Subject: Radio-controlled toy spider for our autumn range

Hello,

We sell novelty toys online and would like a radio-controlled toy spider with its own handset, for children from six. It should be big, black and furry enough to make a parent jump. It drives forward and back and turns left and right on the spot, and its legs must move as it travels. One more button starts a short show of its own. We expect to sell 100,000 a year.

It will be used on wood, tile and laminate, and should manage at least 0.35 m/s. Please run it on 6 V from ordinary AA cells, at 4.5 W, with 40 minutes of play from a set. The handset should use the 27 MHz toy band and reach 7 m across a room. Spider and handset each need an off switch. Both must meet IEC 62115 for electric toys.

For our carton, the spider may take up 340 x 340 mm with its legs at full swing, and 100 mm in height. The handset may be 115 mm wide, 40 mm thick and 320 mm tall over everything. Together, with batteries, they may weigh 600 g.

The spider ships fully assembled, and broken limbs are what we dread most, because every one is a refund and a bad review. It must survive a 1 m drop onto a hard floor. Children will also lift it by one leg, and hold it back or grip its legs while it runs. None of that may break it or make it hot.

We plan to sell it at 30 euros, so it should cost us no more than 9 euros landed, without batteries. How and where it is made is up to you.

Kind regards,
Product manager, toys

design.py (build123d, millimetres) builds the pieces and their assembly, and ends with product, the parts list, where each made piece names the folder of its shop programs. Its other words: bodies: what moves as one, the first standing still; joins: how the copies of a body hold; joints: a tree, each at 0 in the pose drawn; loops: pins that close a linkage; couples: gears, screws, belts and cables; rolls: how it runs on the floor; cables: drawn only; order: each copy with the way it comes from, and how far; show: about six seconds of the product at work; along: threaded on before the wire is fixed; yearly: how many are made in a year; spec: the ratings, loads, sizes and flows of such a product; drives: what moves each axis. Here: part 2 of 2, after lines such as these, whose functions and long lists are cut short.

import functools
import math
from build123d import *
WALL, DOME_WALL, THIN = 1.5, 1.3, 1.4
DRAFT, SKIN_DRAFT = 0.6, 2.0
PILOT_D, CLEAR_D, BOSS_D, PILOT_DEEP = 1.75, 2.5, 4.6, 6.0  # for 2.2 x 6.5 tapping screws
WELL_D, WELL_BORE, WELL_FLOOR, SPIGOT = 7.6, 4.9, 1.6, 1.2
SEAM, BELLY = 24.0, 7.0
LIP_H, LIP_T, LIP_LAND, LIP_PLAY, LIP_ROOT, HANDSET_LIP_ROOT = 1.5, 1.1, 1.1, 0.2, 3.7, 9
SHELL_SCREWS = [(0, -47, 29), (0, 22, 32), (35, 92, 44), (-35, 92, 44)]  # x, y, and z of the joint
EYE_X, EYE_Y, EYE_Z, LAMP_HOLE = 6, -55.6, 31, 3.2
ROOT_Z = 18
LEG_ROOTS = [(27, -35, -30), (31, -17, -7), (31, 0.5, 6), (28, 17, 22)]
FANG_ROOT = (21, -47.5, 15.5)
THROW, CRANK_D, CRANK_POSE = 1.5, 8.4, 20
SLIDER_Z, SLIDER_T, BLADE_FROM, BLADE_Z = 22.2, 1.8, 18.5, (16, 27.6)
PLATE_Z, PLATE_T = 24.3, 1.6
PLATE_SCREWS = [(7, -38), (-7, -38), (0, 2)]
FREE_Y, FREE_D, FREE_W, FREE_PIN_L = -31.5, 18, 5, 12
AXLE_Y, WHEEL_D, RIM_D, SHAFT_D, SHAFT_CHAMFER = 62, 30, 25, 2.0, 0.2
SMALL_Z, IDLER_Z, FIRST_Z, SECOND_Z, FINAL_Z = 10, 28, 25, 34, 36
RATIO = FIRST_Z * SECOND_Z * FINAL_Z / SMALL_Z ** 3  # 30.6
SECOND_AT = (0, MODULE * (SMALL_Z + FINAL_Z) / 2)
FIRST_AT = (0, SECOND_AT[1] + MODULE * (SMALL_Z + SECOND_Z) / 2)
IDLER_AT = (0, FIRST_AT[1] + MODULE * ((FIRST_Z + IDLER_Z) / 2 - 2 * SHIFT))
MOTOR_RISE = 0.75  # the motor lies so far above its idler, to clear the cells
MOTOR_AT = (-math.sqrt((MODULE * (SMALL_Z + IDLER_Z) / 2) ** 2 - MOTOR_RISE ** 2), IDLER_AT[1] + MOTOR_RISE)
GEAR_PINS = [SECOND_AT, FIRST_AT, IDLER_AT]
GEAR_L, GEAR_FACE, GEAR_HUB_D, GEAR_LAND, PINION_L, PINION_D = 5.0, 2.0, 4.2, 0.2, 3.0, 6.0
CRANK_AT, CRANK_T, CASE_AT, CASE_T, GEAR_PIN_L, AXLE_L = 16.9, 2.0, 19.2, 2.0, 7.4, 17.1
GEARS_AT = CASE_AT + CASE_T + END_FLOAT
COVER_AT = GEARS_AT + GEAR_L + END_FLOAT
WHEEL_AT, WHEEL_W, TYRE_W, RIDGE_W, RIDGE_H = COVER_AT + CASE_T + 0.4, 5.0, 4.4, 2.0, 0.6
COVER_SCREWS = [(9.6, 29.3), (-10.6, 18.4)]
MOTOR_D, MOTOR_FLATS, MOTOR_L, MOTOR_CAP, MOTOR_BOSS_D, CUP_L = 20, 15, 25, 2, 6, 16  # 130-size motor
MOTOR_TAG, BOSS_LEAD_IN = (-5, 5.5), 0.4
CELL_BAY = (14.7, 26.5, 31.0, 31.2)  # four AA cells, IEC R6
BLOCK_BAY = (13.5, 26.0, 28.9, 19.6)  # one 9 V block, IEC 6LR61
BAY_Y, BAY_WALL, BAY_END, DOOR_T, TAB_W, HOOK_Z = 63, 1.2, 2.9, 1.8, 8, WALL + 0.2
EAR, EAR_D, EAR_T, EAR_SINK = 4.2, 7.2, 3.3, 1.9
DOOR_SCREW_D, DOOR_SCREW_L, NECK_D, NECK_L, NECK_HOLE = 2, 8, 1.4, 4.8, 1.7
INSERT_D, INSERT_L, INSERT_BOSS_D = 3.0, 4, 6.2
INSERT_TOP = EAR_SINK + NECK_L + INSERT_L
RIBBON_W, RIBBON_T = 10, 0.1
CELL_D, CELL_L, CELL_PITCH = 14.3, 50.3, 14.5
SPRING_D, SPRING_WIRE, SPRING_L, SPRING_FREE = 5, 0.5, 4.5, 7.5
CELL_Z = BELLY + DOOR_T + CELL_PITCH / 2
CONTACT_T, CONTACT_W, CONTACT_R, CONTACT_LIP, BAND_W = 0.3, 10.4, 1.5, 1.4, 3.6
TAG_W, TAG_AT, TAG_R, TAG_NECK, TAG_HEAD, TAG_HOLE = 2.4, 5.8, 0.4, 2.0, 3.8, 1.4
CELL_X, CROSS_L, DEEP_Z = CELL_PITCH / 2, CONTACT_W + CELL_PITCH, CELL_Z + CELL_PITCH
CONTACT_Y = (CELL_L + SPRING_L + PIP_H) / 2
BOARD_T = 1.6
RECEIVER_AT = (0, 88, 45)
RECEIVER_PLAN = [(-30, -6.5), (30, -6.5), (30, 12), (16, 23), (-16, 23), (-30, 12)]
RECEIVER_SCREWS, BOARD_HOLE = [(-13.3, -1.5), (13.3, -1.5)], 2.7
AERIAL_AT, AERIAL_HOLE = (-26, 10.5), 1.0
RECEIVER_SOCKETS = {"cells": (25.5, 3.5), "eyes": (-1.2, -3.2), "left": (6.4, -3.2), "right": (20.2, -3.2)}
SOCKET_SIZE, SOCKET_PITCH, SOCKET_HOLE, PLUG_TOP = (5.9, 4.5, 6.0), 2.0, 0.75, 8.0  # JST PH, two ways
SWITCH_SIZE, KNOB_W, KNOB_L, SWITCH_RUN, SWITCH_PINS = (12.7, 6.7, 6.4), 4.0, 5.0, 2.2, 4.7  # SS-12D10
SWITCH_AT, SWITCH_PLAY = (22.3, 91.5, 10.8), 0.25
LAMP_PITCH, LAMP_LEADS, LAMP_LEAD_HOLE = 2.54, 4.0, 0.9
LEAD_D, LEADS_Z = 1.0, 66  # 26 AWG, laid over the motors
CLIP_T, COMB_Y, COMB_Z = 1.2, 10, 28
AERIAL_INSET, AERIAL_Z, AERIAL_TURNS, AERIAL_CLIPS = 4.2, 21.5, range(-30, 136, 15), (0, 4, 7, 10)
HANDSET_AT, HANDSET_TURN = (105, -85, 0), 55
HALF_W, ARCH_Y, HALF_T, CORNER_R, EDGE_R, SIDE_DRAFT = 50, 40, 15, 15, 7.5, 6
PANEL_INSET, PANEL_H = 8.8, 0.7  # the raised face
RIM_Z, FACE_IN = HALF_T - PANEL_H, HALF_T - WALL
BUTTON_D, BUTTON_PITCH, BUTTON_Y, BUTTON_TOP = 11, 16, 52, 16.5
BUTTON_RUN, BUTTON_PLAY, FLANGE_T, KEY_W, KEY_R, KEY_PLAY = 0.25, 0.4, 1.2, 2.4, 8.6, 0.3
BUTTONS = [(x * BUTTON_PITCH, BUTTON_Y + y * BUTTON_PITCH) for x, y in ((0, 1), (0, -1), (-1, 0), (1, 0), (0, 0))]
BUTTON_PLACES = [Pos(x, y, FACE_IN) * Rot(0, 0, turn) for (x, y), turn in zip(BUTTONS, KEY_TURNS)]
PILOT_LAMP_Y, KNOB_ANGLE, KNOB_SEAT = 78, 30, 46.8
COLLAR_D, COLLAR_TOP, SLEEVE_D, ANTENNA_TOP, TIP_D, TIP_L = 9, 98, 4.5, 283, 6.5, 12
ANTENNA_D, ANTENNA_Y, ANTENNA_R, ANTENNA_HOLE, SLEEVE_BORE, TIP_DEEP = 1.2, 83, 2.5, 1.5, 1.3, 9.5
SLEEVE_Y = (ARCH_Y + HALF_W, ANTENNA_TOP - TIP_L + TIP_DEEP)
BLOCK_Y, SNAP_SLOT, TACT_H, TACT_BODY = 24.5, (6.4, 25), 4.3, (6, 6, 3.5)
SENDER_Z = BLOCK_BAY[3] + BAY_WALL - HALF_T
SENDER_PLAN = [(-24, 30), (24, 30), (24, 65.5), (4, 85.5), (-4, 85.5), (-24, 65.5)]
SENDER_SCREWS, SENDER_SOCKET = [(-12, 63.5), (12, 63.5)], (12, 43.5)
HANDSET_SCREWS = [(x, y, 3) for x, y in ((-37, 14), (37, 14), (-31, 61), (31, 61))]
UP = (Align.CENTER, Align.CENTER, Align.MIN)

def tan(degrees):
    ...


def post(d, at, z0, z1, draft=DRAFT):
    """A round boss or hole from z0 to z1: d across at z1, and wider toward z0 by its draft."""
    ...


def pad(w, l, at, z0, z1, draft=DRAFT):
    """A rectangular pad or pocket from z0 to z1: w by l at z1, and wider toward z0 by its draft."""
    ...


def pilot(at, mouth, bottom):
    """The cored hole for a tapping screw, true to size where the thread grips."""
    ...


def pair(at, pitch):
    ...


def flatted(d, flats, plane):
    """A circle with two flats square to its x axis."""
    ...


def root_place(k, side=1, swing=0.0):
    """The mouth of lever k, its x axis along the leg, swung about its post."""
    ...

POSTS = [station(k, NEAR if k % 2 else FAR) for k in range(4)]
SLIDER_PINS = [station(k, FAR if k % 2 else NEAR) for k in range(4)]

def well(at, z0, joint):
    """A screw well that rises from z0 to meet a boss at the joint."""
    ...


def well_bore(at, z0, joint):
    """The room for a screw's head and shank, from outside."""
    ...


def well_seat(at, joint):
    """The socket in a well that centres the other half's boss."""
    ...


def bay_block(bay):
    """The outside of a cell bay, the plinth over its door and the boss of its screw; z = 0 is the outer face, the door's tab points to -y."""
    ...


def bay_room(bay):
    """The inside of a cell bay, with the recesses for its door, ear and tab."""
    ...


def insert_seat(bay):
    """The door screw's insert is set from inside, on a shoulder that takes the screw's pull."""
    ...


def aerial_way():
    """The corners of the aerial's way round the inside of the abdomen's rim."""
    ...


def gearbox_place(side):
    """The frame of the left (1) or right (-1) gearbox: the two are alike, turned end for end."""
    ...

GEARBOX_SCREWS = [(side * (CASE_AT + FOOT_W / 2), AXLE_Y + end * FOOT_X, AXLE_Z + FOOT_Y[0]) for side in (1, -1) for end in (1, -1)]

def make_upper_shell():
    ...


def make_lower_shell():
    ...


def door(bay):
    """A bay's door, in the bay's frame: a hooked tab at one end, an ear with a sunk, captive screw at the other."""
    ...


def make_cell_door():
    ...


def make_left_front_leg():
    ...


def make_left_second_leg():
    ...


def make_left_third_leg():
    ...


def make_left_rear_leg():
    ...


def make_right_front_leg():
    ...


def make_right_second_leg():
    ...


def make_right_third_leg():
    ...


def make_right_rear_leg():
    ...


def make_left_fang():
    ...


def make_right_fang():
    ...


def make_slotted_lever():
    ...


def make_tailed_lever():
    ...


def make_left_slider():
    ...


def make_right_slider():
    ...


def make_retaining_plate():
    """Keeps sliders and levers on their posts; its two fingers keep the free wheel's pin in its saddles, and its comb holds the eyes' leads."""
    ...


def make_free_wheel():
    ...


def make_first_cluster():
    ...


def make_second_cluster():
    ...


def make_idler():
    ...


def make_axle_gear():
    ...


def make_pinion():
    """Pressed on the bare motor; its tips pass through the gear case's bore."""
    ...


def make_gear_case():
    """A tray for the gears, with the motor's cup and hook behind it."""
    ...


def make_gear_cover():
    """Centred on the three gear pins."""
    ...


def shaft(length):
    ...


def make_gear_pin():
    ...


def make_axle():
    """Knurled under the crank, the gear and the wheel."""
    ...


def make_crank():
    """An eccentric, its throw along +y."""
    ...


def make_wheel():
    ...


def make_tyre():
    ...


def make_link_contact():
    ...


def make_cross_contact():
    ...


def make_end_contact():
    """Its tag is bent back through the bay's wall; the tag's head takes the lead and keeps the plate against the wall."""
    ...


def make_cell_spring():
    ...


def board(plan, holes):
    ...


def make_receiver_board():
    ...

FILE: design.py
def make_handset_board():
    return board(SENDER_PLAN, [(BOARD_HOLE, SENDER_SCREWS), (SOCKET_HOLE, pair(SENDER_SOCKET, SOCKET_PITCH)),
                               (LAMP_LEAD_HOLE, pair((0, PILOT_LAMP_Y), LAMP_PITCH)), (ANTENNA_HOLE, [(0, ANTENNA_Y)])])


# ---------------------------------------------------------------- Handset

def arch(inset=0.0, z=0.0):
    """The handset's outline."""
    half = HALF_W - inset
    with BuildSketch(Plane.XY.offset(z)) as plan:
        with BuildLine():
            Polyline((-half, ARCH_Y), (-half, inset), (half, inset), (half, ARCH_Y))
            ThreePointArc((half, ARCH_Y), (0, ARCH_Y + half), (-half, ARCH_Y))
        make_face()
        fillet(vertices().group_by(Axis.Y)[0], CORNER_R - inset)
    return plan.sketch


def case_half(way, inset, deep):
    """The body of the handset's front (1) or back (-1), or the room in it."""
    with BuildPart() as part:
        extrude(arch(inset), way * deep, taper=SIDE_DRAFT)
        fillet(faces().sort_by(Axis.Z)[-1 if way > 0 else 0].edges(), EDGE_R - inset)
    return part.part


def upright(d, y0, y1):
    return Solid.make_cylinder(d / 2, y1 - y0, Plane((0, y0, 0), x_dir=(1, 0, 0), z_dir=(0, 1, 0)))


BLOCK_PLACE = Pos(0, BLOCK_Y, -HALF_T) * Rot(0, 0, -90)
KNOB_PLACE = Pos(0, ARCH_Y, 0) * Rot(0, 0, -KNOB_ANGLE) * Pos(0, KNOB_SEAT, 0)  # the switch's face; y points out


def seam_openings(way):
    """What the two halves share: the antenna's bore, the switch's pocket and its knob's slot."""
    length, wide, high = SWITCH_SIZE
    return [upright(SLEEVE_D + 0.2, SLEEVE_Y[0], COLLAR_TOP + 1), upright(ANTENNA_D + 0.6, SLEEVE_Y[0] - 4, SLEEVE_Y[0]),
            KNOB_PLACE * pad(length + SWITCH_PLAY, high + SWITCH_PLAY, (0, -high / 2), -way * 2, way * (wide + SWITCH_PLAY) / 2),
            KNOB_PLACE * pad(KNOB_W + SWITCH_RUN + 0.8, 8, (0, 2), -way * 2, way * (KNOB_W + 0.8) / 2)]


def handset_half(way, deep):
    """One half with its share of the collar, and two ribs that cradle the switch."""
    outside, length, high = case_half(way, 0, deep), SWITCH_SIZE[0], SWITCH_SIZE[2]
    with BuildPart() as room:
        add(case_half(way, WALL, deep - WALL))
        add([KNOB_PLACE * pad(1.8, high + 5, (end * (length / 2 + 0.3), 1.2 - high / 2), way * HALF_T, 0) for end in (1, -1)], mode=Mode.SUBTRACT)
    with BuildPart() as part:
        add(upright(COLLAR_D, SLEEVE_Y[0] - 2.5, COLLAR_TOP))
        fillet(edges().filter_by(GeomType.CIRCLE).sort_by(Axis.Y)[-1], 0.6)
        split(bisect_by=Plane.XY, keep=Keep.TOP if way > 0 else Keep.BOTTOM)
        add(outside)
        add(room.part, mode=Mode.SUBTRACT)
    return part.part


def handset_lip(outer, inner, root, play=0.0):
    """The half-lap between two insets, from its root in the front to its tip in the back; it stops short of the collar and the switch."""
    tip = -LIP_H - play
    with BuildPart() as lip:
        extrude(arch(outer, root), tip - root, taper=DRAFT)
        extrude(arch(inner, tip), root - tip, taper=DRAFT, mode=Mode.SUBTRACT)
        split(bisect_by=Plane.XZ.offset(-ARCH_Y - 31 - play))
    return lip.part


def make_handset_front():
    half, top = handset_half(1, RIM_Z), SENDER_Z + BOARD_T
    lip = handset_lip(LIP_LAND + LIP_PLAY, LIP_LAND + LIP_PLAY + LIP_T, HANDSET_LIP_ROOT)
    with BuildPart() as part:
        add(half)
        extrude(arch(PANEL_INSET, RIM_Z), PANEL_H, taper=20)
        extrude(arch(PANEL_INSET + WALL, RIM_Z - WALL), PANEL_H, taper=20, mode=Mode.SUBTRACT)
        add(lip)
        # two ribs beside each button's key
        add([place * pad(2, 1.2, (KEY_R - 0.6, way * (KEY_W + KEY_PLAY + 1.2) / 2), 0.5, -2.2) for place in BUTTON_PLACES for way in (1, -1)])
        add([post(BOSS_D, (x, y), FACE_IN + 1, z) for x, y, z in HANDSET_SCREWS] + [post(BOSS_D, at, FACE_IN + 1, top) for at in SENDER_SCREWS])
        add([pilot((x, y), z, FACE_IN) for x, y, z in HANDSET_SCREWS] + [pilot(at, top, top + PILOT_DEEP - 0.3) for at in SENDER_SCREWS],
            mode=Mode.SUBTRACT)
        add([post(BUTTON_D + 0.5, at, HALF_T, FACE_IN, 1) for at in BUTTONS] + [post(LAMP_HOLE, (0, PILOT_LAMP_Y), HALF_T, FACE_IN, 1)],
            mode=Mode.SUBTRACT)
        add(seam_openings(1), mode=Mode.SUBTRACT)
    return part.part


def back_rooms():
    """All that is open from behind: the block's bay and the screw wells."""
    return [BLOCK_PLACE * cut for cut in bay_room(BLOCK_BAY)] + [cut for x, y, z in HANDSET_SCREWS for cut in well_bore((x, y), -HALF_T, z)]


def lead_window():
    """The way for the snap's leads out of the bay."""
    return pad(3.6, 5, (BLOCK_BAY[1] - 2.4, BLOCK_Y + BLOCK_BAY[0]), SENDER_Z + 1, -7, 3)


def snap_slot():
    """The back goes on over the snap, which is already wired to switch and plug."""
    return pad(SNAP_SLOT[0], SNAP_SLOT[1], (BLOCK_BAY[1] - SNAP_SLOT[0] / 2, BLOCK_Y), SENDER_Z + 1, SENDER_Z - BAY_WALL)


def make_handset_back():
    half, groove = handset_half(-1, HALF_T), handset_lip(LIP_LAND, WALL + 1, 0, 0.2)
    with BuildPart() as part:
        add(half)
        add(groove, mode=Mode.SUBTRACT)
        add([BLOCK_PLACE * block for block in bay_block(BLOCK_BAY)] + [well((x, y), 1 - HALF_T, z) for x, y, z in HANDSET_SCREWS])
        add([well_seat((x, y), z) for x, y, z in HANDSET_SCREWS] + [BLOCK_PLACE * insert_seat(BLOCK_BAY)], mode=Mode.SUBTRACT)
        add([lead_window(), snap_slot()], mode=Mode.SUBTRACT)
        add(back_rooms(), mode=Mode.SUBTRACT)
        add(seam_openings(-1), mode=Mode.SUBTRACT)
    return part.part


def make_handset_door():
    return door(BLOCK_BAY)


def make_button():
    """A hollow cap with a keyed flange behind the face and a stem on the tact switch; z = 0 is the inside of the face."""
    r, top, stem = BUTTON_D / 2, BUTTON_TOP - FACE_IN, SENDER_Z + BOARD_T + TACT_H - FACE_IN
    foot = -BUTTON_PLAY - FLANGE_T
    with BuildPart() as part:
        with BuildSketch(Plane.XZ):
            with BuildLine():
                Polyline((0, top), (0, stem), (1.2, stem), (1.25, top - 1.5), (r - 1.2, top - 1.7), (r - 1.1, foot), (r + 1.1, foot),
                         (r + 1.1, -BUTTON_PLAY), (r + 0.05, -BUTTON_PLAY), (r, top - 0.4))
                TangentArc((0, top), (r, top - 0.4), tangent=(1, 0))
            make_face()
            fillet(vertices().sort_by_distance((r, top))[0], 0.6)
        revolve(axis=Axis.Z)
        add(pad(KEY_R - r, KEY_W, ((KEY_R + r) / 2, 0), foot, -BUTTON_PLAY))
    return part.part


ANTENNA_LEG = SENDER_Z + BOARD_T + 1


def make_antenna():
    with BuildPart() as part:
        with BuildLine() as line:
            FilletPolyline((0, SLEEVE_Y[1], 0), (0, ANTENNA_Y, 0), (0, ANTENNA_Y, ANTENNA_LEG), radius=ANTENNA_R)
        with BuildSketch(Plane((0, SLEEVE_Y[1], 0), z_dir=(0, -1, 0))):
            Circle(ANTENNA_D / 2)
        sweep(path=line.wire())
    return part.part


def make_antenna_sleeve():
    with BuildPart() as part:
        with BuildSketch():
            Circle(SLEEVE_D / 2)
            Circle(SLEEVE_BORE / 2, mode=Mode.SUBTRACT)
        extrude(amount=SLEEVE_Y[1] - SLEEVE_Y[0])
    return part.part


def make_antenna_tip():
    with BuildPart() as part:
        add(post(TIP_D, (0, 0), 0, TIP_L, 1))
        fillet(edges().filter_by(GeomType.CIRCLE).sort_by(Axis.Z)[-1], 2.2)
        add(post(SLEEVE_D + 0.05, (0, 0), 0, TIP_DEEP), mode=Mode.SUBTRACT)
    return part.part


# ---------------------------------------------------------------- Bought parts

def make_screw():
    with BuildPart() as part:
        with BuildSketch(Plane.XZ):
            Polygon((0, -6.5), (0.2, -6.5), (1.1, -4.74), (1.1, 0), (2.1, 0), (2.1, 1.06), (1.4, 1.83), (0, 1.83), align=None)
        revolve(axis=Axis.Z)
        with Locations((0, 0, 0.9)):
            Box(2.2, 0.5, 1, align=UP, mode=Mode.SUBTRACT)
            Box(0.5, 2.2, 1, align=UP, mode=Mode.SUBTRACT)
    return part.part


def make_door_screw():
    r, neck = DOOR_SCREW_D / 2, NECK_D / 2
    with BuildPart() as part:
        with BuildSketch(Plane.XZ):
            Polygon((0, -DOOR_SCREW_L), (r - 0.25, -DOOR_SCREW_L), (r, 0.25 - DOOR_SCREW_L), (r, -NECK_L), (neck, -NECK_L), (neck, 0), (2, 0),
                    (2, 0.7), (1.2, 1.6), (0, 1.6), align=None)
        revolve(axis=Axis.Z)
        with Locations((0, 0, 0.7)):
            Box(2, 0.5, 1, align=UP, mode=Mode.SUBTRACT)
            Box(0.5, 2, 1, align=UP, mode=Mode.SUBTRACT)
    return part.part


def make_door_insert():
    with BuildPart() as part:
        add(post(INSERT_D, (0, 0), 0, -INSERT_L, 0))
        add(post(DOOR_SCREW_D, (0, 0), 0, -INSERT_L, 0), mode=Mode.SUBTRACT)
    return part.part


def make_ribbon():
    """In the bay's frame: glued to the left wall, it runs over the cells and down the right wall, and its tail lies behind the door."""
    half, deep, t = CELL_BAY[0], CELL_BAY[3], RIBBON_T
    foot = half + (deep - DOOR_T) * tan(DRAFT)
    with BuildPart() as part:
        with BuildSketch(Plane.XZ):
            Polygon((foot, DOOR_T), (half, deep), (-half, deep), (-foot, DOOR_T), (0, DOOR_T), (0, DOOR_T + t), (t - foot, DOOR_T + t),
                    (t - half, deep - t), (half - t, deep - t), (foot - t, DOOR_T), align=None)
        extrude(amount=RIBBON_W / 2, both=True)
    return part.part


def make_motor():
    with BuildPart() as part:
        extrude(flatted(MOTOR_D, MOTOR_FLATS, Plane.XY), -MOTOR_L)
        add([post(MOTOR_BOSS_D, (0, 0), 0, 1.6, 0), post(10, (0, 0), -MOTOR_L, -MOTOR_L - MOTOR_CAP, 0)])
        add([pad(2, 0.4, (MOTOR_TAG[0], way * MOTOR_TAG[1]), -MOTOR_L, -MOTOR_L - MOTOR_CAP, 0) for way in (1, -1)])
        add([post(SHAFT_D + 0.06, (0, 0), 1.6, -MOTOR_L, 0), post(13, (0, 0), -2, -18, 0)], mode=Mode.SUBTRACT)
    return part.part


def make_motor_rotor():
    with BuildPart() as part:
        add([post(SHAFT_D, (0, 0), 0.2 - MOTOR_L, 9.5, 0), post(12.4, (0, 0), -2.1, -17.9, 0)])
    return part.part


def make_motor_capacitor():
    """In the motor's frame: a disc whose legs are bent to the two tags."""
    x, reach, end = MOTOR_TAG[0] + 0.75, MOTOR_TAG[1] - 0.2, -MOTOR_L - MOTOR_CAP
    with BuildPart() as part:
        with BuildSketch(Plane.YZ.offset(x)):
            with Locations((0, end - 3)):
                Circle(2.5)
        extrude(amount=1, both=True)
        add(pad(0.5, 2 * reach, (x, 0), end - 2.75, end - 3.25, 0))
        add([pad(0.5, 0.5, (x, way * (reach - 0.25)), end + 1.5, end - 3.25, 0) for way in (1, -1)])
    return part.part


def make_wheel_pin():
    return shaft(FREE_PIN_L)


def make_cell():
    r, shoulder = CELL_D / 2, CELL_L - 1.2
    with BuildPart() as part:
        with BuildSketch(Plane.XZ):
            Polygon((0, 0), (r, 0), (r, shoulder), (2.55, shoulder), (2.55, CELL_L), (0, CELL_L), align=None)
            chamfer(vertices().group_by(Axis.X)[-1], 0.5)
        revolve(axis=Axis.Z)
    return part.part


def make_lamp():
    with BuildPart() as part:
        Cylinder(1.5, 5.16, align=UP)
        fillet(edges().sort_by(Axis.Z)[-1], 1.4)
        Cylinder(1.9, 1, align=UP)
        add([pad(0.46, 0.5, at, 0, -LAMP_LEADS, 0) for at in pair((0, 0), LAMP_PITCH)])
    return part.part


def make_socket():
    w, l, h = SOCKET_SIZE
    with BuildPart() as part:
        Box(w, l, h, align=UP)
        add([pad(w - 1, l - 1, (0, 0), h, 1.5, 0), pad(1.2, 1, (0, -l / 2), h, 1.5, 0)], mode=Mode.SUBTRACT)
        add([pad(0.5, 0.5, at, 0, -3.4, 0) for at in pair((0, 0), SOCKET_PITCH)])
    return part.part


def make_plug():
    w, l, h = SOCKET_SIZE
    with BuildPart() as part:
        add([pad(w - 0.97, l - 0.97, (0, 0), 1.5, h, 0), pad(w, l - 1, (0, 0), h, PLUG_TOP, 0), pad(1, 1, (0, 0.5 - l / 2), 2, h, 0)])
    return part.part


def make_switch():
    """A slide switch: z = 0 is its face, the knob stands toward +z and slides along x."""
    length, wide, high = SWITCH_SIZE
    with BuildPart() as part:
        add([pad(length, wide, (0, 0), 0, -high, 0), *(pad(0.5, 1.2, (k * SWITCH_PINS, 0), -high, -high - 3, 0) for k in (-1, 0, 1))])
        add([pad(KNOB_W + SWITCH_RUN, KNOB_W + 0.1, (0, 0), 0, -0.5, 0), pad(KNOB_W + SWITCH_RUN + 2.4, KNOB_W + 1.3, (0, 0), -0.5, -2.5, 0)],
            mode=Mode.SUBTRACT)
    return part.part


def make_switch_knob():
    with BuildPart() as part:
        add([pad(KNOB_W, KNOB_W, (0, 0), -0.6, KNOB_L, 0), pad(KNOB_W + 2, KNOB_W + 1.2, (0, 0), -0.55, -2.45, 0)])
    return part.part


def make_tact_switch():
    w, l, h = TACT_BODY
    with BuildPart() as part:
        Box(w, l, h, align=UP)
        with GridLocations(w + 1.5, 4.5, 2, 2):
            Box(1.5, 0.7, 0.3, align=UP)
        add([post(3.5, (0, 0), h, h - 0.4, 0), pad(4.4, 4.4, (0, 0), h - 0.4, h - 1.6 - BUTTON_RUN, 0)], mode=Mode.SUBTRACT)
    return part.part


def make_tact_plunger():
    h = TACT_BODY[2]
    with BuildPart() as part:
        add([post(3.4, (0, 0), h - 0.4, TACT_H, 0), pad(4.3, 4.3, (0, 0), h - 0.4, h - 1.6, 0)])
    return part.part


BLOCK_SIZE, STUD_PITCH, STUD_D, STUD_L, SNAP_L = (26.5, 17.5, 46), 12.7, 5.8, 2.5, 5.5  # IEC 6LR61 and its snap


def make_block_battery():
    with BuildPart() as part:
        Box(*BLOCK_SIZE, align=UP)
        fillet(edges().filter_by(Axis.Z), 2)
        add([post(STUD_D, at, BLOCK_SIZE[2], BLOCK_SIZE[2] + STUD_L, 0) for at in pair((0, 0), STUD_PITCH)])
    return part.part


def make_battery_snap():
    with BuildPart() as part:
        with BuildSketch(Plane.XY.offset(STUD_L)):
            SlotOverall(24, 12)
        extrude(amount=SNAP_L - STUD_L)
        add([post(STUD_D + 2, at, 0.3, STUD_L, 0) for at in pair((0, 0), STUD_PITCH)])
        add([post(STUD_D, at, 0, STUD_L, 0) for at in pair((0, 0), STUD_PITCH)], mode=Mode.SUBTRACT)
    return part.part


# ---------------------------------------------------------------- Where the pieces stand

SIDES, SIDE_NAMES, LEG_NAMES = (1, -1), ("left", "right"), ("front", "second", "third", "rear")
GEARBOXES = [gearbox_place(side) for side in SIDES]
HANDSET = Pos(HANDSET_AT) * Rot(0, 0, HANDSET_TURN) * Rot(90 - SIDE_DRAFT, 0, 0)  # it stands on the back's drafted foot
FLIP = Rot(180, 0, 0)
SLIDE = THROW * math.sin(math.radians(CRANK_POSE))  # the left slider stands so far back, the right so far forward


def swing(k, slide):
    """Degrees that leg k swings back when its slider stands so far back."""
    (px, py), (x, y) = POSTS[k], SLIDER_PINS[k]
    return math.degrees(math.atan((y + slide - py) / (x - px))) - LEG_ROOTS[k][2]


def meshed(angle, z, other, toward):
    """The angle of the gear with other teeth that lies toward that direction from a gear with z teeth."""
    return toward + 180 + (180 - z * (angle - toward)) / other


SECOND_TURN = meshed(0, FINAL_Z, SMALL_Z, 90)
FIRST_TURN = meshed(SECOND_TURN, SECOND_Z, SMALL_Z, 90)
IDLER_TURN = meshed(FIRST_TURN, FIRST_Z, IDLER_Z, 90)
PINION_TURN = meshed(IDLER_TURN, IDLER_Z, SMALL_Z, math.degrees(math.atan2(MOTOR_RISE, MOTOR_AT[0])))
ROOTS = {(k, side): root_place(k, side, swing(k, side * SLIDE)) for k in range(4) for side in SIDES}
# x, z and the way the plus end points: deep left, deep right, outer left, outer right. Both cells of a side lie the same way, so a deep
# cell goes in slantwise, minus end first, behind the outer spring, and its plus end swings home past a flat contact.
CELLS = [(side * CELL_X, z, side) for z in (DEEP_Z, CELL_Z) for side in SIDES]
CELL_SEATS = [Pos(x, BAY_Y - way * CONTACT_Y, z) * Rot(-90 * way, 0, 0) for x, z, way in CELLS]
FRONT_CONTACT_Y, REAR_CONTACT_Y = BAY_Y - CONTACT_Y - CONTACT_T, BAY_Y + CONTACT_Y + CONTACT_T
RECEIVER_TOP = Pos(RECEIVER_AT) * Pos(0, 0, BOARD_T)
SOCKETS = [RECEIVER_TOP * Pos(at) for at in RECEIVER_SOCKETS.values()] + [HANDSET * Pos(*SENDER_SOCKET, SENDER_Z) * FLIP]
SWITCHES = [Pos(SWITCH_AT) * Rot(0, 0, 90) * FLIP, HANDSET * KNOB_PLACE * Rot(-90, 0, 0)]
EYES = [Pos(side * EYE_X, EYE_Y + 1.05, EYE_Z) * Rot(90, 0, 0) for side in SIDES]
TACTS = [HANDSET * Pos(x, y, SENDER_Z + BOARD_T) for x, y in BUTTONS]
BAYS = [(Pos(0, BAY_Y, BELLY), CELL_BAY), (HANDSET * BLOCK_PLACE, BLOCK_BAY)]
EARS = [place * Pos(0, bay[2] + EAR, 0) for place, bay in BAYS]
BLOCK = HANDSET * Plane((0.25 - BLOCK_BAY[1], BLOCK_Y, DOOR_T - HALF_T + BLOCK_SIZE[1] / 2), x_dir=(0, 1, 0), z_dir=(1, 0, 0)).location

if __name__ == "__main__":
    screw, door_screw, insert, lamp, capacitor = make_screw(), make_door_screw(), make_door_insert(), make_lamp(), make_motor_capacitor()
    cell, spring, cross, end_contact = make_cell(), make_cell_spring(), make_cross_contact(), make_end_contact()
    slotted, tailed, case, cover = make_slotted_lever(), make_tailed_lever(), make_gear_case(), make_gear_cover()
    motor, rotor, pin, axle, crank = make_motor(), make_motor_rotor(), make_gear_pin(), make_axle(), make_crank()
    pinion, idler, first, second, final = make_pinion(), make_idler(), make_first_cluster(), make_second_cluster(), make_axle_gear()
    wheel, tyre, socket, plug, switch, knob = make_wheel(), make_tyre(), make_socket(), make_plug(), make_switch(), make_switch_knob()
    button, tact, plunger = make_button(), make_tact_switch(), make_tact_plunger()
    assembly = Compound(children=[
        Location() * make_lower_shell(),  # Lower shell-1
        Location() * make_upper_shell(),  # Upper shell-1
        Pos(0, BAY_Y, BELLY) * make_cell_door(),  # Cell door-1
        ROOTS[0, 1] * make_left_front_leg(),  # Left front leg-1
        ROOTS[1, 1] * make_left_second_leg(),  # Left second leg-1
        ROOTS[2, 1] * make_left_third_leg(),  # Left third leg-1
        ROOTS[3, 1] * make_left_rear_leg(),  # Left rear leg-1
        ROOTS[0, -1] * make_right_front_leg(),  # Right front leg-1
        ROOTS[1, -1] * make_right_second_leg(),  # Right second leg-1
        ROOTS[2, -1] * make_right_third_leg(),  # Right third leg-1
        ROOTS[3, -1] * make_right_rear_leg(),  # Right rear leg-1
        Pos(FANG_ROOT) * make_left_fang(),  # Left fang-1
        Pos(-FANG_ROOT[0], *FANG_ROOT[1:]) * make_right_fang(),  # Right fang-1
        *[ROOTS[k, side] * slotted for side in SIDES for k in (0, 2)],  # Slotted lever
        *[ROOTS[k, side] * tailed for side in SIDES for k in (1, 3)],  # Tailed lever
        Pos(0, SLIDE, 0) * make_left_slider(),  # Left slider-1
        Pos(0, -SLIDE, 0) * make_right_slider(),  # Right slider-1
        Location() * make_retaining_plate(),  # Retaining plate-1
        Pos(0, FREE_Y, FREE_D / 2) * Rot(0, 90, 0) * make_free_wheel(),  # Free wheel-1
        Pos(-FREE_PIN_L / 2, FREE_Y, FREE_D / 2) * Rot(0, 90, 0) * make_wheel_pin(),  # Wheel pin-1
        *[box * case for box in GEARBOXES],  # Gear case
        *[box * cover for box in GEARBOXES],  # Gear cover
        *[box * Pos(*MOTOR_AT, CASE_AT) * motor for box in GEARBOXES],  # Motor
        *[box * Pos(*MOTOR_AT, CASE_AT) * rotor for box in GEARBOXES],  # Motor rotor
        *[box * Pos(*MOTOR_AT, CASE_AT) * capacitor for box in GEARBOXES],  # Motor capacitor
        *[box * Pos(*MOTOR_AT, GEARS_AT) * Rot(0, 0, PINION_TURN) * pinion for box in GEARBOXES],  # Pinion
        *[box * Pos(*IDLER_AT, GEARS_AT) * Rot(0, 0, IDLER_TURN) * idler for box in GEARBOXES],  # Idler
        *[box * Pos(*FIRST_AT, GEARS_AT) * Rot(0, 0, FIRST_TURN) * first for box in GEARBOXES],  # First cluster
        *[box * Pos(*SECOND_AT, GEARS_AT + GEAR_L) * Rot(0, 0, SECOND_TURN) * FLIP * second for box in GEARBOXES],  # Second cluster
        *[box * Pos(0, 0, GEARS_AT) * final for box in GEARBOXES],  # Axle gear
        *[box * Pos(x, y, GEARS_AT + (GEAR_L - GEAR_PIN_L) / 2) * pin for box in GEARBOXES for x, y in GEAR_PINS],  # Gear pin
        *[box * Pos(0, 0, CRANK_AT) * axle for box in GEARBOXES],  # Axle
        *[box * Pos(0, 0, CRANK_AT) * Rot(0, 0, -CRANK_POSE) * crank for box in GEARBOXES],  # Crank
        *[box * Pos(0, 0, WHEEL_AT) * wheel for box in GEARBOXES],  # Wheel
        *[box * Pos(0, 0, WHEEL_AT + (WHEEL_W - TYRE_W) / 2) * tyre for box in GEARBOXES],  # Tyre
        Pos(0, FRONT_CONTACT_Y, DEEP_Z) * Rot(90, 180, 0) * cross,  # Cross contact-1
        Pos(0, FRONT_CONTACT_Y, CELL_Z) * Rot(-90, 0, 0) * cross,  # Cross contact-2
        Pos(0, REAR_CONTACT_Y, (CELL_Z + DEEP_Z) / 2) * Rot(90, 0, 0) * make_link_contact(),  # Link contact-1
        *[Pos(x, REAR_CONTACT_Y, z) * Rot(90, 0, 0) * end_contact for x, z, _ in CELLS[::3]],  # End contact
        Pos(0, BAY_Y, BELLY) * make_ribbon(),  # Ribbon-1
        *[seat * spring for seat in CELL_SEATS],  # Cell spring
        *[seat * Pos(0, 0, SPRING_L) * cell for seat in CELL_SEATS],  # Cell
        Pos(RECEIVER_AT) * make_receiver_board(),  # Receiver board-1
        *[place * socket for place in SOCKETS],  # Socket
        *[place * plug for place in SOCKETS],  # Plug
        *[place * switch for place in SWITCHES],  # Switch
        *[place * Pos(-SWITCH_RUN / 2, 0, 0) * knob for place in SWITCHES],  # Switch knob
        *[place * lamp for place in EYES],  # Eye lamp
        *[box * Pos(x, y, COVER_AT + CASE_T) * screw for box in GEARBOXES for x, y in COVER_SCREWS],  # Cover screw
        *[Pos(x, y, z - WELL_FLOOR) * FLIP * screw for x, y, z in GEARBOX_SCREWS],  # Gearbox screw
        *[Pos(x, y, PLATE_Z + PLATE_T) * screw for x, y in PLATE_SCREWS],  # Plate screw
        *[RECEIVER_TOP * Pos(at) * screw for at in RECEIVER_SCREWS],  # Board screw
        *[HANDSET * Pos(x, y, SENDER_Z) * FLIP * screw for x, y in SENDER_SCREWS],  # Board screw
        *[Pos(x, y, z - WELL_FLOOR) * FLIP * screw for x, y, z in SHELL_SCREWS],  # Shell screw
        *[ear * Pos(0, 0, EAR_SINK) * FLIP * door_screw for ear in EARS],  # Door screw
        *[ear * Pos(0, 0, INSERT_TOP) * insert for ear in EARS],  # Door insert
        HANDSET * make_handset_front(),  # Handset front-1
        HANDSET * make_handset_back(),  # Handset back-1
        HANDSET * BLOCK_PLACE * make_handset_door(),  # Handset door-1
        HANDSET * Pos(0, 0, SENDER_Z) * make_handset_board(),  # Handset board-1
        *[HANDSET * place * button for place in BUTTON_PLACES],  # Button
        *[place * tact for place in TACTS],  # Tact switch
        *[place * plunger for place in TACTS],  # Tact plunger
        HANDSET * Pos(0, PILOT_LAMP_Y, FACE_IN - 3) * lamp,  # Pilot lamp-1
        HANDSET * make_antenna(),  # Antenna-1
        HANDSET * Pos(0, SLEEVE_Y[0], 0) * Rot(-90, 0, 0) * make_antenna_sleeve(),  # Antenna sleeve-1
        HANDSET * Pos(0, ANTENNA_TOP - TIP_L, 0) * Rot(-90, 0, 0) * make_antenna_tip(),  # Antenna tip-1
        BLOCK * make_block_battery(),  # Block battery-1
        BLOCK * Pos(0, 0, BLOCK_SIZE[2]) * make_battery_snap(),  # Battery snap-1
        *[HANDSET * Pos(x, y, z - WELL_FLOOR) * FLIP * screw for x, y, z in HANDSET_SCREWS],  # Handset screw
    ])


# ---------------------------------------------------------------- The product

def point(place, *at):
    return [round(v, 3) for v in (place * Pos(*at)).position]


def way(place, *toward):
    return [round(v, 5) for v in (place * Pos(*toward)).position - place.position]


def copies(name, *numbers):
    return [f"{name}-{n}" for n in numbers]


def made(name, material, finish):
    return {name: {"folder": name.lower().replace(" ", "_"), "material": material, "finish": finish}}


def put(names, come=None, travel=40):
    return {"put": names.split(", ") if isinstance(names, str) else names, **({"from": come, "travel": travel} if come else {})}


def lead(body, colour, *corners):
    """A wire from corner to corner, bent round each at three diameters."""
    spots = [Vector(corner) for corner in corners]
    runs = [(b - a).normalized() for a, b in zip(spots, spots[1:])]
    through = [(spots[0], runs[0])]
    for spot, before, after in zip(spots[1:], runs, runs[1:]):
        short = max(3.05 * LEAD_D * tan(before.get_angle(after) / 2), 1)
        through += [(spot - before * short, before), (spot + after * short, after)]
    through.append((spots[-1], runs[-1]))
    stations = [[body, [round(v, 3) for v in at], [round(v, 3) for v in run]] for at, run in through]
    return {"d": LEAD_D, "finish": f"{colour} plastic", "through": stations}


def into_plug(name, pole, over):
    """The last two corners of a lead that comes down from that height into one of the receiver's plugs."""
    x, y, z = point(RECEIVER_TOP * Pos(RECEIVER_SOCKETS[name]), pole * SOCKET_PITCH / 2, 0, PLUG_TOP)
    return (x, y, over), (x, y, z)


def onto_switch(n, pin, run=7):
    """The last two corners of a lead to a pin of slide switch n."""
    return [point(SWITCHES[n], pin * SWITCH_PINS, 0, -SWITCH_SIZE[2] - 3 - off) for off in (run, 0)]


def door_step(name, place, bay):
    """A door's tab goes in first; then the door is swung shut."""
    return {"put": [name], "path": [way(place, 0, 1.4, 0), way(place, 0, 0, -12)],
            "turn": {"at": point(place, 0, -bay[2], 1), "axis": way(place, 1, 0, 0), "angle": -15}}


def deep_cell_step(n, tilt=35):
    """A deep cell is pushed in slantwise onto its spring; then its plus end is swung home."""
    seat, side = CELL_SEATS[n - 1], CELLS[n - 1][2]
    return {"put": [f"Cell-{n}"], "path": [way(Rot(-side * tilt, 0, 0), 0, side * 60, 0)],
            "turn": {"at": point(seat, 0, 0, SPRING_L), "axis": [side, 0, 0], "angle": -tilt}}


X, Y, Z, DOWN = [1, 0, 0], [0, 1, 0], [0, 0, 1], [0, 0, -1]
FACE, BACK, TOP = way(HANDSET, 0, 0, 1), way(HANDSET, 0, 0, -1), way(HANDSET, 0, 1, 0)
PICKED_UP = way(Rot(0, 0, HANDSET_TURN), 0, -0.8, 0.6)
FLOCK = "black felt"
BLACK, WHITE = "#1d1c1f plastic", "white plastic"

LEGS = [(n, side, k, f"{SIDE_NAMES[n]} {LEG_NAMES[k]} leg", f"{'Tailed' if k % 2 else 'Slotted'} lever-{2 * n + k // 2 + 1}")
        for n, side in enumerate(SIDES) for k in range(4)]
BUTTON_NAMES = ["forward button", "back button", "left button", "right button", "demo button"]
HANDSET_PIECES = [*(f"{name}-1" for name in ("Handset front", "Handset back", "Handset door", "Handset board", "Pilot lamp", "Antenna",
                                             "Antenna sleeve", "Antenna tip", "Block battery", "Battery snap")),
                  *copies("Tact switch", 1, 2, 3, 4, 5), *copies("Handset screw", 1, 2, 3, 4), "Board screw-3", "Board screw-4", "Door screw-2",
                  "Door insert-2", "Socket-5", "Plug-5", "Switch-2"]

pieces = {}
for row in [("Upper shell", "ABS", FLOCK), ("Lower shell", "ABS", FLOCK),
            *((name.capitalize(), "TPU", FLOCK) for _, _, _, name, _ in LEGS), ("Left fang", "TPU", FLOCK), ("Right fang", "TPU", FLOCK),
            *((name, "ABS", BLACK) for name in ("Cell door", "Retaining plate", "Handset front", "Handset back", "Handset door")),
            *((name, "acetal (POM)", BLACK) for name in ("Slotted lever", "Tailed lever", "Free wheel", "Wheel", "Gear case", "Gear cover")),
            *((name, "acetal (POM)", WHITE) for name in ("Left slider", "Right slider", "Crank")),
            *((name, "acetal (POM)", WHITE) for name in ("Pinion", "Idler", "First cluster", "Second cluster", "Axle gear")),
            ("Tyre", "TPE", "black rubber"), ("Button", "ABS", WHITE), ("Antenna sleeve", "PVC", "#dcd8d8 plastic"), ("Antenna tip", "PVC", BLACK),
            ("Axle", "cold-heading steel C10C", "nickel"), ("Gear pin", "cold-heading steel C10C", "nickel"), ("Antenna", "spring steel", "tin"),
            *((f"{kind} contact", "brass C260", "nickel") for kind in ("Link", "Cross", "End")), ("Cell spring", "spring steel", "nickel"),
            ("Receiver board", "FR4", "green plastic"), ("Handset board", "FR4", "green plastic")]:
    pieces |= made(*row)
pieces["Cell spring"]["flexible"] = True  # a spring gives way along its axis as its own cell goes in
pieces |= {f"{use} screw": {"bought": "TAPPING 2.2x6.5"} for use in ("Cover", "Gearbox", "Plate", "Board", "Shell", "Handset")}
MOTOR = "130-size brushed DC motor 6 V 2 W, 9000 rpm, with knurled shaft"
SLIDE_SWITCH, TACT = "slide switch SS-12D10 2 A 125 V", "tact switch 6 x 6 x 4.3, 1.6 N, sprung"
pieces |= {"Motor": {"bought": MOTOR, "finish": "zinc steel", "grams": 12}, "Motor rotor": {"bought": MOTOR, "finish": "steel", "grams": 6},
           "Switch": {"bought": SLIDE_SWITCH, "finish": "zinc steel", "grams": 1.2},
           "Switch knob": {"bought": SLIDE_SWITCH, "finish": BLACK, "grams": 0.1},
           "Tact switch": {"bought": TACT, "finish": BLACK, "grams": 0.2}, "Tact plunger": {"bought": TACT, "finish": BLACK, "grams": 0.05},
           "Socket": {"bought": "JST B2B-PH-K socket, 2 A", "finish": WHITE, "material": "PA6", "grams": 0.15},
           "Plug": {"bought": "JST PHR-2 plug, 2 A", "finish": WHITE, "material": "PA6", "grams": 0.15},
           "Eye lamp": {"bought": "LED 3", "finish": "#2a2f7a plastic"}, "Pilot lamp": {"bought": "LED 3", "finish": "#7a1418 plastic"},
           "Motor capacitor": {"bought": "ceramic disc capacitor 100 nF 50 V", "finish": "#c98a3a plastic", "grams": 0.15},
           "Door screw": {"bought": "captive pan head screw M2 x 8, waisted", "finish": "zinc steel", "material": "steel", "grams": 0.2,
                          "threads": [{"male": True, "d": DOOR_SCREW_D, "pitch": 0.4, "from": [0, 0, -NECK_L], "to": [0, 0, -DOOR_SCREW_L]}]},
           "Door insert": {"bought": "INSERT M2x4"},
           "Ribbon": {"bought": "polyester pull ribbon 10 x 0.1", "finish": "black fabric", "material": "fabric", "grams": 0.1},
           "Cell": {"bought": "CELL AA", "grams": 23}, "Wheel pin": {"bought": f"ISO2338 2x{FREE_PIN_L}"},
           "Block battery": {"bought": "9 V block battery 6LR61", "finish": "dark grey paint", "grams": 45},
           "Battery snap": {"bought": "9 V battery snap with leads", "finish": BLACK, "grams": 2}}

bodies = {"frame": ["Lower shell-1"], "free wheel": ["Free wheel-1"], "power knob": ["Switch knob-1"], "handset": HANDSET_PIECES,
          "handset knob": ["Switch knob-2"]}
joints = [{"name": "free wheel", "type": "hinge", "on": "frame", "moves": "free wheel", "at": [0, FREE_Y, FREE_D / 2], "axis": X},
          {"name": "power", "type": "slide", "on": "frame", "moves": "power knob", "at": list(SWITCH_AT), "axis": Y, "range": [0, SWITCH_RUN],
           "holds_by": ["Switch knob-1", "Switch-1"]},
          {"name": "handset", "type": "slide", "on": "frame", "moves": "handset", "at": list(HANDSET_AT), "axis": PICKED_UP, "range": [0, 150],
           "loose": True},
          {"name": "handset power", "type": "slide", "on": "handset", "moves": "handset knob", "at": point(SWITCHES[1], 0, 0, 0),
           "axis": way(SWITCHES[1], 1, 0, 0), "range": [0, SWITCH_RUN], "holds_by": ["Switch knob-2", "Switch-2"]}]
SPRUNG = {"Cross contact-1": 1, "Link contact-1": 2, "Cross contact-2": 3, "End contact-2": 4}  # each contact's spring
joins = [["Left fang-1", "Lower shell-1", "snap"], ["Right fang-1", "Lower shell-1", "snap"], ["Switch-1", "Lower shell-1", "glue"],
         ["Ribbon-1", "Lower shell-1", "glue"], ["Door insert-1", "Lower shell-1", "press"], ["Door insert-2", "Handset back-1", "press"],
         *([name, "Upper shell-1", "glue"] for name in copies("Eye lamp", 1, 2)),
         *([name, "Lower shell-1", "snap"] for name in ("End contact-1", *SPRUNG)),
         *([f"Cell spring-{n}", plate, "solder"] for plate, n in SPRUNG.items()),
         *([name, "Receiver board-1", "solder"] for name in copies("Socket", 1, 2, 3, 4)),
         *([name, "Handset board-1", "solder"] for name in ("Socket-5", "Pilot lamp-1", "Antenna-1", *copies("Tact switch", 1, 2, 3, 4, 5))),
         ["Antenna tip-1", "Antenna sleeve-1", "glue"], ["Antenna sleeve-1", "Handset front-1", "glue"],
         *([f"Plug-{n}", f"Socket-{n}", "press"] for n in range(1, 6)), ["Battery snap-1", "Block battery-1", "press"]]
couples, loops, drives, order = [], [], [], []

for n, (side, name, box) in enumerate(zip(SIDES, SIDE_NAMES, GEARBOXES), 1):
    out, slider_copy = [side, 0, 0], f"{name.capitalize()} slider-1"
    # body, its place, its copies, its teeth toward the wheel and toward the motor
    train = [(f"{name} wheel", (0, 0), ["Axle gear", "Axle", "Crank", "Wheel", "Tyre"], None, FINAL_Z),
             (f"{name} second cluster", SECOND_AT, ["Second cluster"], SMALL_Z, SECOND_Z),
             (f"{name} first cluster", FIRST_AT, ["First cluster"], SMALL_Z, FIRST_Z), (f"{name} idler", IDLER_AT, ["Idler"], IDLER_Z, IDLER_Z),
             (f"{name} rotor", MOTOR_AT, ["Pinion", "Motor rotor"], SMALL_Z, None)]
    for body, at, parts, _, _ in train:
        bodies[body] = [f"{part}-{n}" for part in parts]
        joints.append({"name": body, "type": "hinge", "on": "frame", "moves": body, "at": point(box, *at, GEARS_AT + GEAR_L / 2), "axis": X})
    couples += [{"follows": b[0], "drive": a[0], "ratio": -a[4] / b[3], "between": [bodies[b[0]][0], bodies[a[0]][0]]}
                for a, b in zip(train, train[1:])]
    # 1 mN m at 9000 rpm and 3.7 mN m stalled, through 30.6 to 1 at 70%: 0.46 m/s on the 30 mm tyre
    drives.append({"joint": f"{name} wheel", "by": [f"Motor-{n}", f"Motor rotor-{n}"], "rated": 0.021, "peak": 0.079,
                   "speed": round(9000 * 6 / RATIO)})
    bodies[f"{name} slider"] = [slider_copy]
    joints.append({"name": f"{name} slider", "type": "slide", "on": "frame", "moves": f"{name} slider",
                   "at": [side * (CRANK_AT + CRANK_T / 2), 0, SLIDER_Z], "axis": Y, "range": [-THROW - side * SLIDE, THROW - side * SLIDE]})
    loops.append({"between": [f"{name} slider", f"{name} wheel"], "type": "slot", "along": Z, "axis": X,
                  "at": point(box * Rot(0, 0, -CRANK_POSE), 0, THROW, CRANK_AT + CRANK_T / 2)})
    joins += [[f"{part}-{n}", f"Axle-{n}", "press"] for part in ("Axle gear", "Crank", "Wheel")]
    joins += [[f"Tyre-{n}", f"Wheel-{n}", "press"], [f"Pinion-{n}", f"Motor rotor-{n}", "press"],
              [f"Motor-{n}", f"Gear case-{n}", "snap"], [f"Motor capacitor-{n}", f"Motor-{n}", "solder"]]
    order += [{"group": f"{name} axle", "steps": [put(f"Axle-{n}"), put(f"Axle gear-{n}", out, 20)]},
              {"group": f"{name} wheel", "steps": [put(f"Wheel-{n}"), put(f"Tyre-{n}", out, 10)]},
              {"group": f"{name} motor", "steps": [put(f"Motor-{n}, Motor rotor-{n}"), put(f"Pinion-{n}", out, 20),
                                                   put(f"Motor capacitor-{n}", [-side, 0, 0], 10)]},
              {"group": f"{name} gearbox", "steps": [
                  put(f"Gear case-{n}"), put(f"@{name} motor", [-side, 0, 0]), put(copies("Gear pin", 3 * n - 2, 3 * n - 1, 3 * n), out, 15),
                  *(put(part, out, 20) for part in (f"@{name} axle", f"First cluster-{n}", f"Second cluster-{n}", f"Idler-{n}", f"Gear cover-{n}")),
                  put(copies("Cover screw", 2 * n - 1, 2 * n), out, 15), put(f"Crank-{n}", [-side, 0, 0], 10), put(f"@{name} wheel", out, 15)]}]

for n, side, k, name, lever_copy in LEGS:
    root, leg_copy = ROOTS[k, side], f"{name.capitalize()}-1"
    bodies[name] = [lever_copy, leg_copy]
    joins.append([leg_copy, lever_copy, "snap"])
    joints.append({"name": name, "type": "hinge", "on": "frame", "moves": name, "at": [side * POSTS[k][0], POSTS[k][1], ROOT_Z], "axis": [0, 0, side],
                   "range": sorted(round(swing(k, end) - swing(k, side * SLIDE), 2) for end in (-THROW, THROW))})
    loops.append({"between": [name, f"{SIDE_NAMES[n]} slider"], "type": "slot", "along": way(root, 1, 0, 0), "axis": Z,
                  "at": [side * SLIDER_PINS[k][0], SLIDER_PINS[k][1] + side * SLIDE, ROOT_Z]})
    order.append({"group": name, "steps": [put(lever_copy), put(leg_copy, way(root, 1, 0, 0), 15)]})

for n, (name, place) in enumerate(zip(BUTTON_NAMES, TACTS), 1):
    bodies[name] = [f"Button-{n}", f"Tact plunger-{n}"]
    joints.append({"name": name, "type": "slide", "on": "handset", "moves": name, "at": point(place, 0, 0, TACT_H), "axis": BACK,
                   "range": [0, BUTTON_RUN], "holds_by": "hand"})

order += [*({"group": f"contact {n}", "steps": [put(plate), put(f"Cell spring-{n}", [0, CELLS[n - 1][2], 0], 10)]} for plate, n in SPRUNG.items()),
          {"group": "free wheel", "steps": [put("Free wheel-1"), put("Wheel pin-1", X, 15)]},
          {"group": "receiver", "steps": [put("Receiver board-1"), put(copies("Socket", 1, 2, 3, 4), Z, 10)]},
          {"group": "top", "steps": [put("Upper shell-1"), {"put": copies("Eye lamp", 1, 2), "path": [[0, 4.6, 0], [0, 0, -20]]}]},
          put("Lower shell-1"), put("Door insert-1", Z), put("Ribbon-1", DOWN), put("@contact 3", DOWN), put("@contact 1", Z),
          # Both end contacts, the switch and the "cells" plug are wired on the bench, and go in from above as one harness.
          put("@contact 4", Z), put("@contact 2", Z), put("End contact-1", Z), put("Switch-1, Switch knob-1", Z, 50),
          put("Left fang-1", X, 15), put("Right fang-1", [-1, 0, 0], 15),
          put("@left gearbox", Z, 60), put(copies("Gearbox screw", 1, 2), DOWN, 15),
          put("@right gearbox", Z, 60), put(copies("Gearbox screw", 3, 4), DOWN, 15), put("@free wheel", Z),
          # The legs are laid within their working swing; the pins' points and the fork's flare draw levers and crank into line.
          *(put(f"@{name}", Z) for _, _, _, name, _ in LEGS),
          *({"put": [f"{name} slider-1"], "path": [[0, 0, 11], [0, -29.8, 0], [0, 0, 60]]} for name in ("Left", "Right")),
          put("Retaining plate-1", Z), put(copies("Plate screw", 1, 2, 3), Z, 15),
          put("@receiver", Z), put(copies("Board screw", 1, 2), Z, 15), put(copies("Plug", 1, 2, 3, 4), Z, 15),
          put("@top", Z, 90), put(copies("Shell screw", 1, 2, 3, 4), DOWN, 50),
          deep_cell_step(1), deep_cell_step(2), put("Cell-3", DOWN), put("Cell-4", DOWN), door_step("Cell door-1", *BAYS[0]),
          put("Door screw-1", DOWN, 15),
          {"group": "sender", "steps": [put("Handset board-1"), *(put(f"Tact switch-{n}, Tact plunger-{n}", FACE, 10) for n in range(1, 6)),
                                        put("Pilot lamp-1", FACE, 10), put("Socket-5", BACK, 10),
                                        put("Antenna-1", BACK, 10), put("Antenna sleeve-1", TOP, 200), put("Antenna tip-1", TOP, 15)]},
          {"group": "back", "steps": [put("Handset back-1"), put("Door insert-2", FACE, 20)]},
          # Switch, plug and snap are one harness. The block is clipped to the snap outside its bay, and the two are laid in together.
          {"group": "handset", "steps": [put("Handset front-1"), put(copies("Button", 1, 2, 3, 4, 5), BACK, 25), put("@sender", BACK, 25),
                                         put(copies("Board screw", 3, 4), BACK, 15),
                                         put("Switch-2, Switch knob-2", BACK, 15), put("Plug-5", BACK, 15), put("Battery snap-1", BACK, 15),
                                         put("@back", BACK, 30), put(copies("Handset screw", 1, 2, 3, 4), BACK, 30),
                                         put("Block battery-1", BACK, 22) | {"aside": {"Battery snap-1": way(HANDSET, 0, 0, -38)}},
                                         door_step("Handset door-1", *BAYS[1]), put("Door screw-2", BACK, 15)]},
          put("@handset", PICKED_UP, 150)]

# Rails. 6 V from four AA cells, 0.7 A at rated load and 1.4 A with both motors stalled: end contact, slide switch, "cells" plug,
#   1.1 A resettable fuse, motor bridges. 3.3 V, 10 mA, from the receiver's regulator: detector and decoder. 9 V, 30 mA, in the handset:
#   snap, slide switch, plug, 0.1 A resettable fuse and a diode against a reversed block.
# Loads. Each motor hangs on a bridge of four MOSFETs (4 A), through its own resettable fuse (holds 0.35 A, trips at 0.7 A), two chokes
#   and the "left" or "right" plug, with 100 nF across its tags; it takes 0.2 A on a level floor and over 0.7 A when stalled. The
#   receiver reads its current over 0.1 ohm and cuts it off after 0.5 s above 0.4 A; below 4.2 V it stops both motors. The two eye
#   lamps lie in parallel on the "eyes" plug, behind a resistor on the switched 6 V. The aerial is soldered to the detector. The slide
#   switch cuts it all.
TAG_END = REAR_CONTACT_Y + TAG_NECK + TAG_HEAD
PLUS_TAG, MINUS_TAG = ([(x, TAG_END + off, z + TAG_AT + TAG_R + CONTACT_T / 2) for off in (-0.5, 5)] for x, z, _ in CELLS[::3])
# The cells' leads go round the receiver's left edge, so that the board comes out once its plugs are pulled.
BESIDE_BOARD, BOARD_OVER = (RECEIVER_PLAN[1][0] + 1.2, RECEIVER_AT[1] - 3), 59
UP_TO_CELLS = {pole: [*((BESIDE_BOARD[0], BESIDE_BOARD[1] + 0.7 * pole, z) for z in (32, BOARD_OVER)), *into_plug("cells", pole, BOARD_OVER)]
               for pole in (1, -1)}
MOTOR_TAGS = {(side, pole): [point(box * Pos(*MOTOR_AT, CASE_AT), MOTOR_TAG[0], pole * MOTOR_TAG[1], -MOTOR_L - MOTOR_CAP - off)
                             for off in (0, 7.5 - 1.5 * pole)]
              for side, box in zip(SIDES, GEARBOXES) for pole in (1, -1)}
EYE_LEADS = {(side, pole): (side * EYE_X + pole * LAMP_PITCH / 2, EYE_Y + 1.05 + LAMP_LEADS) for side in SIDES for pole in (1, -1)}
AERIAL_FOOT = (RECEIVER_AT[0] + AERIAL_AT[0], RECEIVER_AT[1] + AERIAL_AT[1])
# The eyes' leads run through the comb, then in a loop under the head's dome, so that the upper shell can lie beside the lower one.
EYE_LOOP = [(40, LEADS_Z), (28, COMB_Z), (-14, COMB_Z), (-14, 38), (6, 38), (6, 47), (-28, 47), (-41, EYE_Z)]
SNAP_X, SNAP_Y, SNAP_Z = BLOCK_BAY[1] - 1.75, BLOCK_Y + 12, DOOR_T - HALF_T + BLOCK_SIZE[1] / 2
# A loop in the snap's leads lets the block come out of its bay; a screw well takes a pull.
SNAP_LOOP = {pole: [point(HANDSET, x, y, SNAP_Z + 0.7 * pole) for x, y in ((SNAP_X, SNAP_Y), (SNAP_X, 45), (45, 42), (37, 66), (27, 66))]
             for pole in (1, -1)}
INTO_SENDER = {pole: [point(SOCKETS[4], pole * SOCKET_PITCH / 2, 0, PLUG_TOP + off) for off in (7, 0)] for pole in (1, -1)}
cables = [lead("frame", "red", *PLUS_TAG, (SWITCH_AT[0], *PLUS_TAG[1][1:]), *onto_switch(0, 0, 14)),
          lead("frame", "red", *onto_switch(0, 1)[::-1], *UP_TO_CELLS[1]),
          lead("frame", "black", *MINUS_TAG, (19, *MINUS_TAG[1][1:]), (19, *UP_TO_CELLS[-1][0][1:]), *UP_TO_CELLS[-1]),
          # The aerial is 160 mm of stiff single-core wire, clipped round the abdomen's rim away from the motors; its far end is open.
          lead("frame", "white", (*AERIAL_FOOT, RECEIVER_AT[2] + BOARD_T), (*AERIAL_FOOT, AERIAL_Z), *aerial_way()),
          lead("handset", "red", *SNAP_LOOP[1], *onto_switch(1, 1)),
          lead("handset", "red", *onto_switch(1, 0)[::-1], point(HANDSET, SENDER_SOCKET[0] + 1, 54, -9.5), *INTO_SENDER[1]),
          lead("handset", "black", *SNAP_LOOP[-1], point(HANDSET, 9, 57, -12), *INTO_SENDER[-1])]
for pole, colour in ((1, "red"), (-1, "black")):
    left, right, (x, y), (other, _) = MOTOR_TAGS[1, pole], MOTOR_TAGS[-1, pole], EYE_LEADS[1, pole], EYE_LEADS[-1, pole]
    cables += [lead("frame", colour, *left, (*left[1][:2], LEADS_Z - 1.5), *into_plug("left", pole, LEADS_Z - 1.5)),
               lead("frame", colour, *right, (*right[1][:2], LEADS_Z - 1.5), *into_plug("right", -pole, LEADS_Z - 1.5)),
               lead("frame", colour, *into_plug("eyes", pole, LEADS_Z)[::-1], *((x, *at) for at in EYE_LOOP), (x, y, EYE_Z)),
               lead("frame", colour, *((at, y - 2, EYE_Z + pole * off) for at, off in ((x, 0.25), (x, 4), (other, 4), (other, 0.25))))]

product = {
    "name": "Black Widow 779 radio-controlled spider",
    "yearly": 100000,
    "pieces": pieces, "bodies": bodies, "joins": joins, "joints": joints, "couples": couples, "loops": loops, "drives": drives,
    "cables": cables, "order": order,
    "rolls": {"along": [0, -1, 0], "wheels": [["left wheel", "Tyre-1"], ["right wheel", "Tyre-2"], ["free wheel", "Free wheel-1"]]},
    "show": [{"move": {"handset": 150}, "seconds": 0.8}, {"move": {"power": SWITCH_RUN, "handset power": SWITCH_RUN}, "seconds": 0.3},
             {"light": True, "seconds": 0.3},
             {"move": {"forward button": BUTTON_RUN}, "seconds": 0.1}, {"move": {"roll": 280}, "seconds": 2.2, "steady": True},
             {"move": {"forward button": 0, "back button": BUTTON_RUN}, "seconds": 0.2}, {"move": {"roll": 0}, "seconds": 2.2, "steady": True},
             {"move": {"back button": 0}, "seconds": 0.1}],
    "spec": {"grams": 480, "volts": 6, "watts": 4.5, "run_hours": 0.67},
}
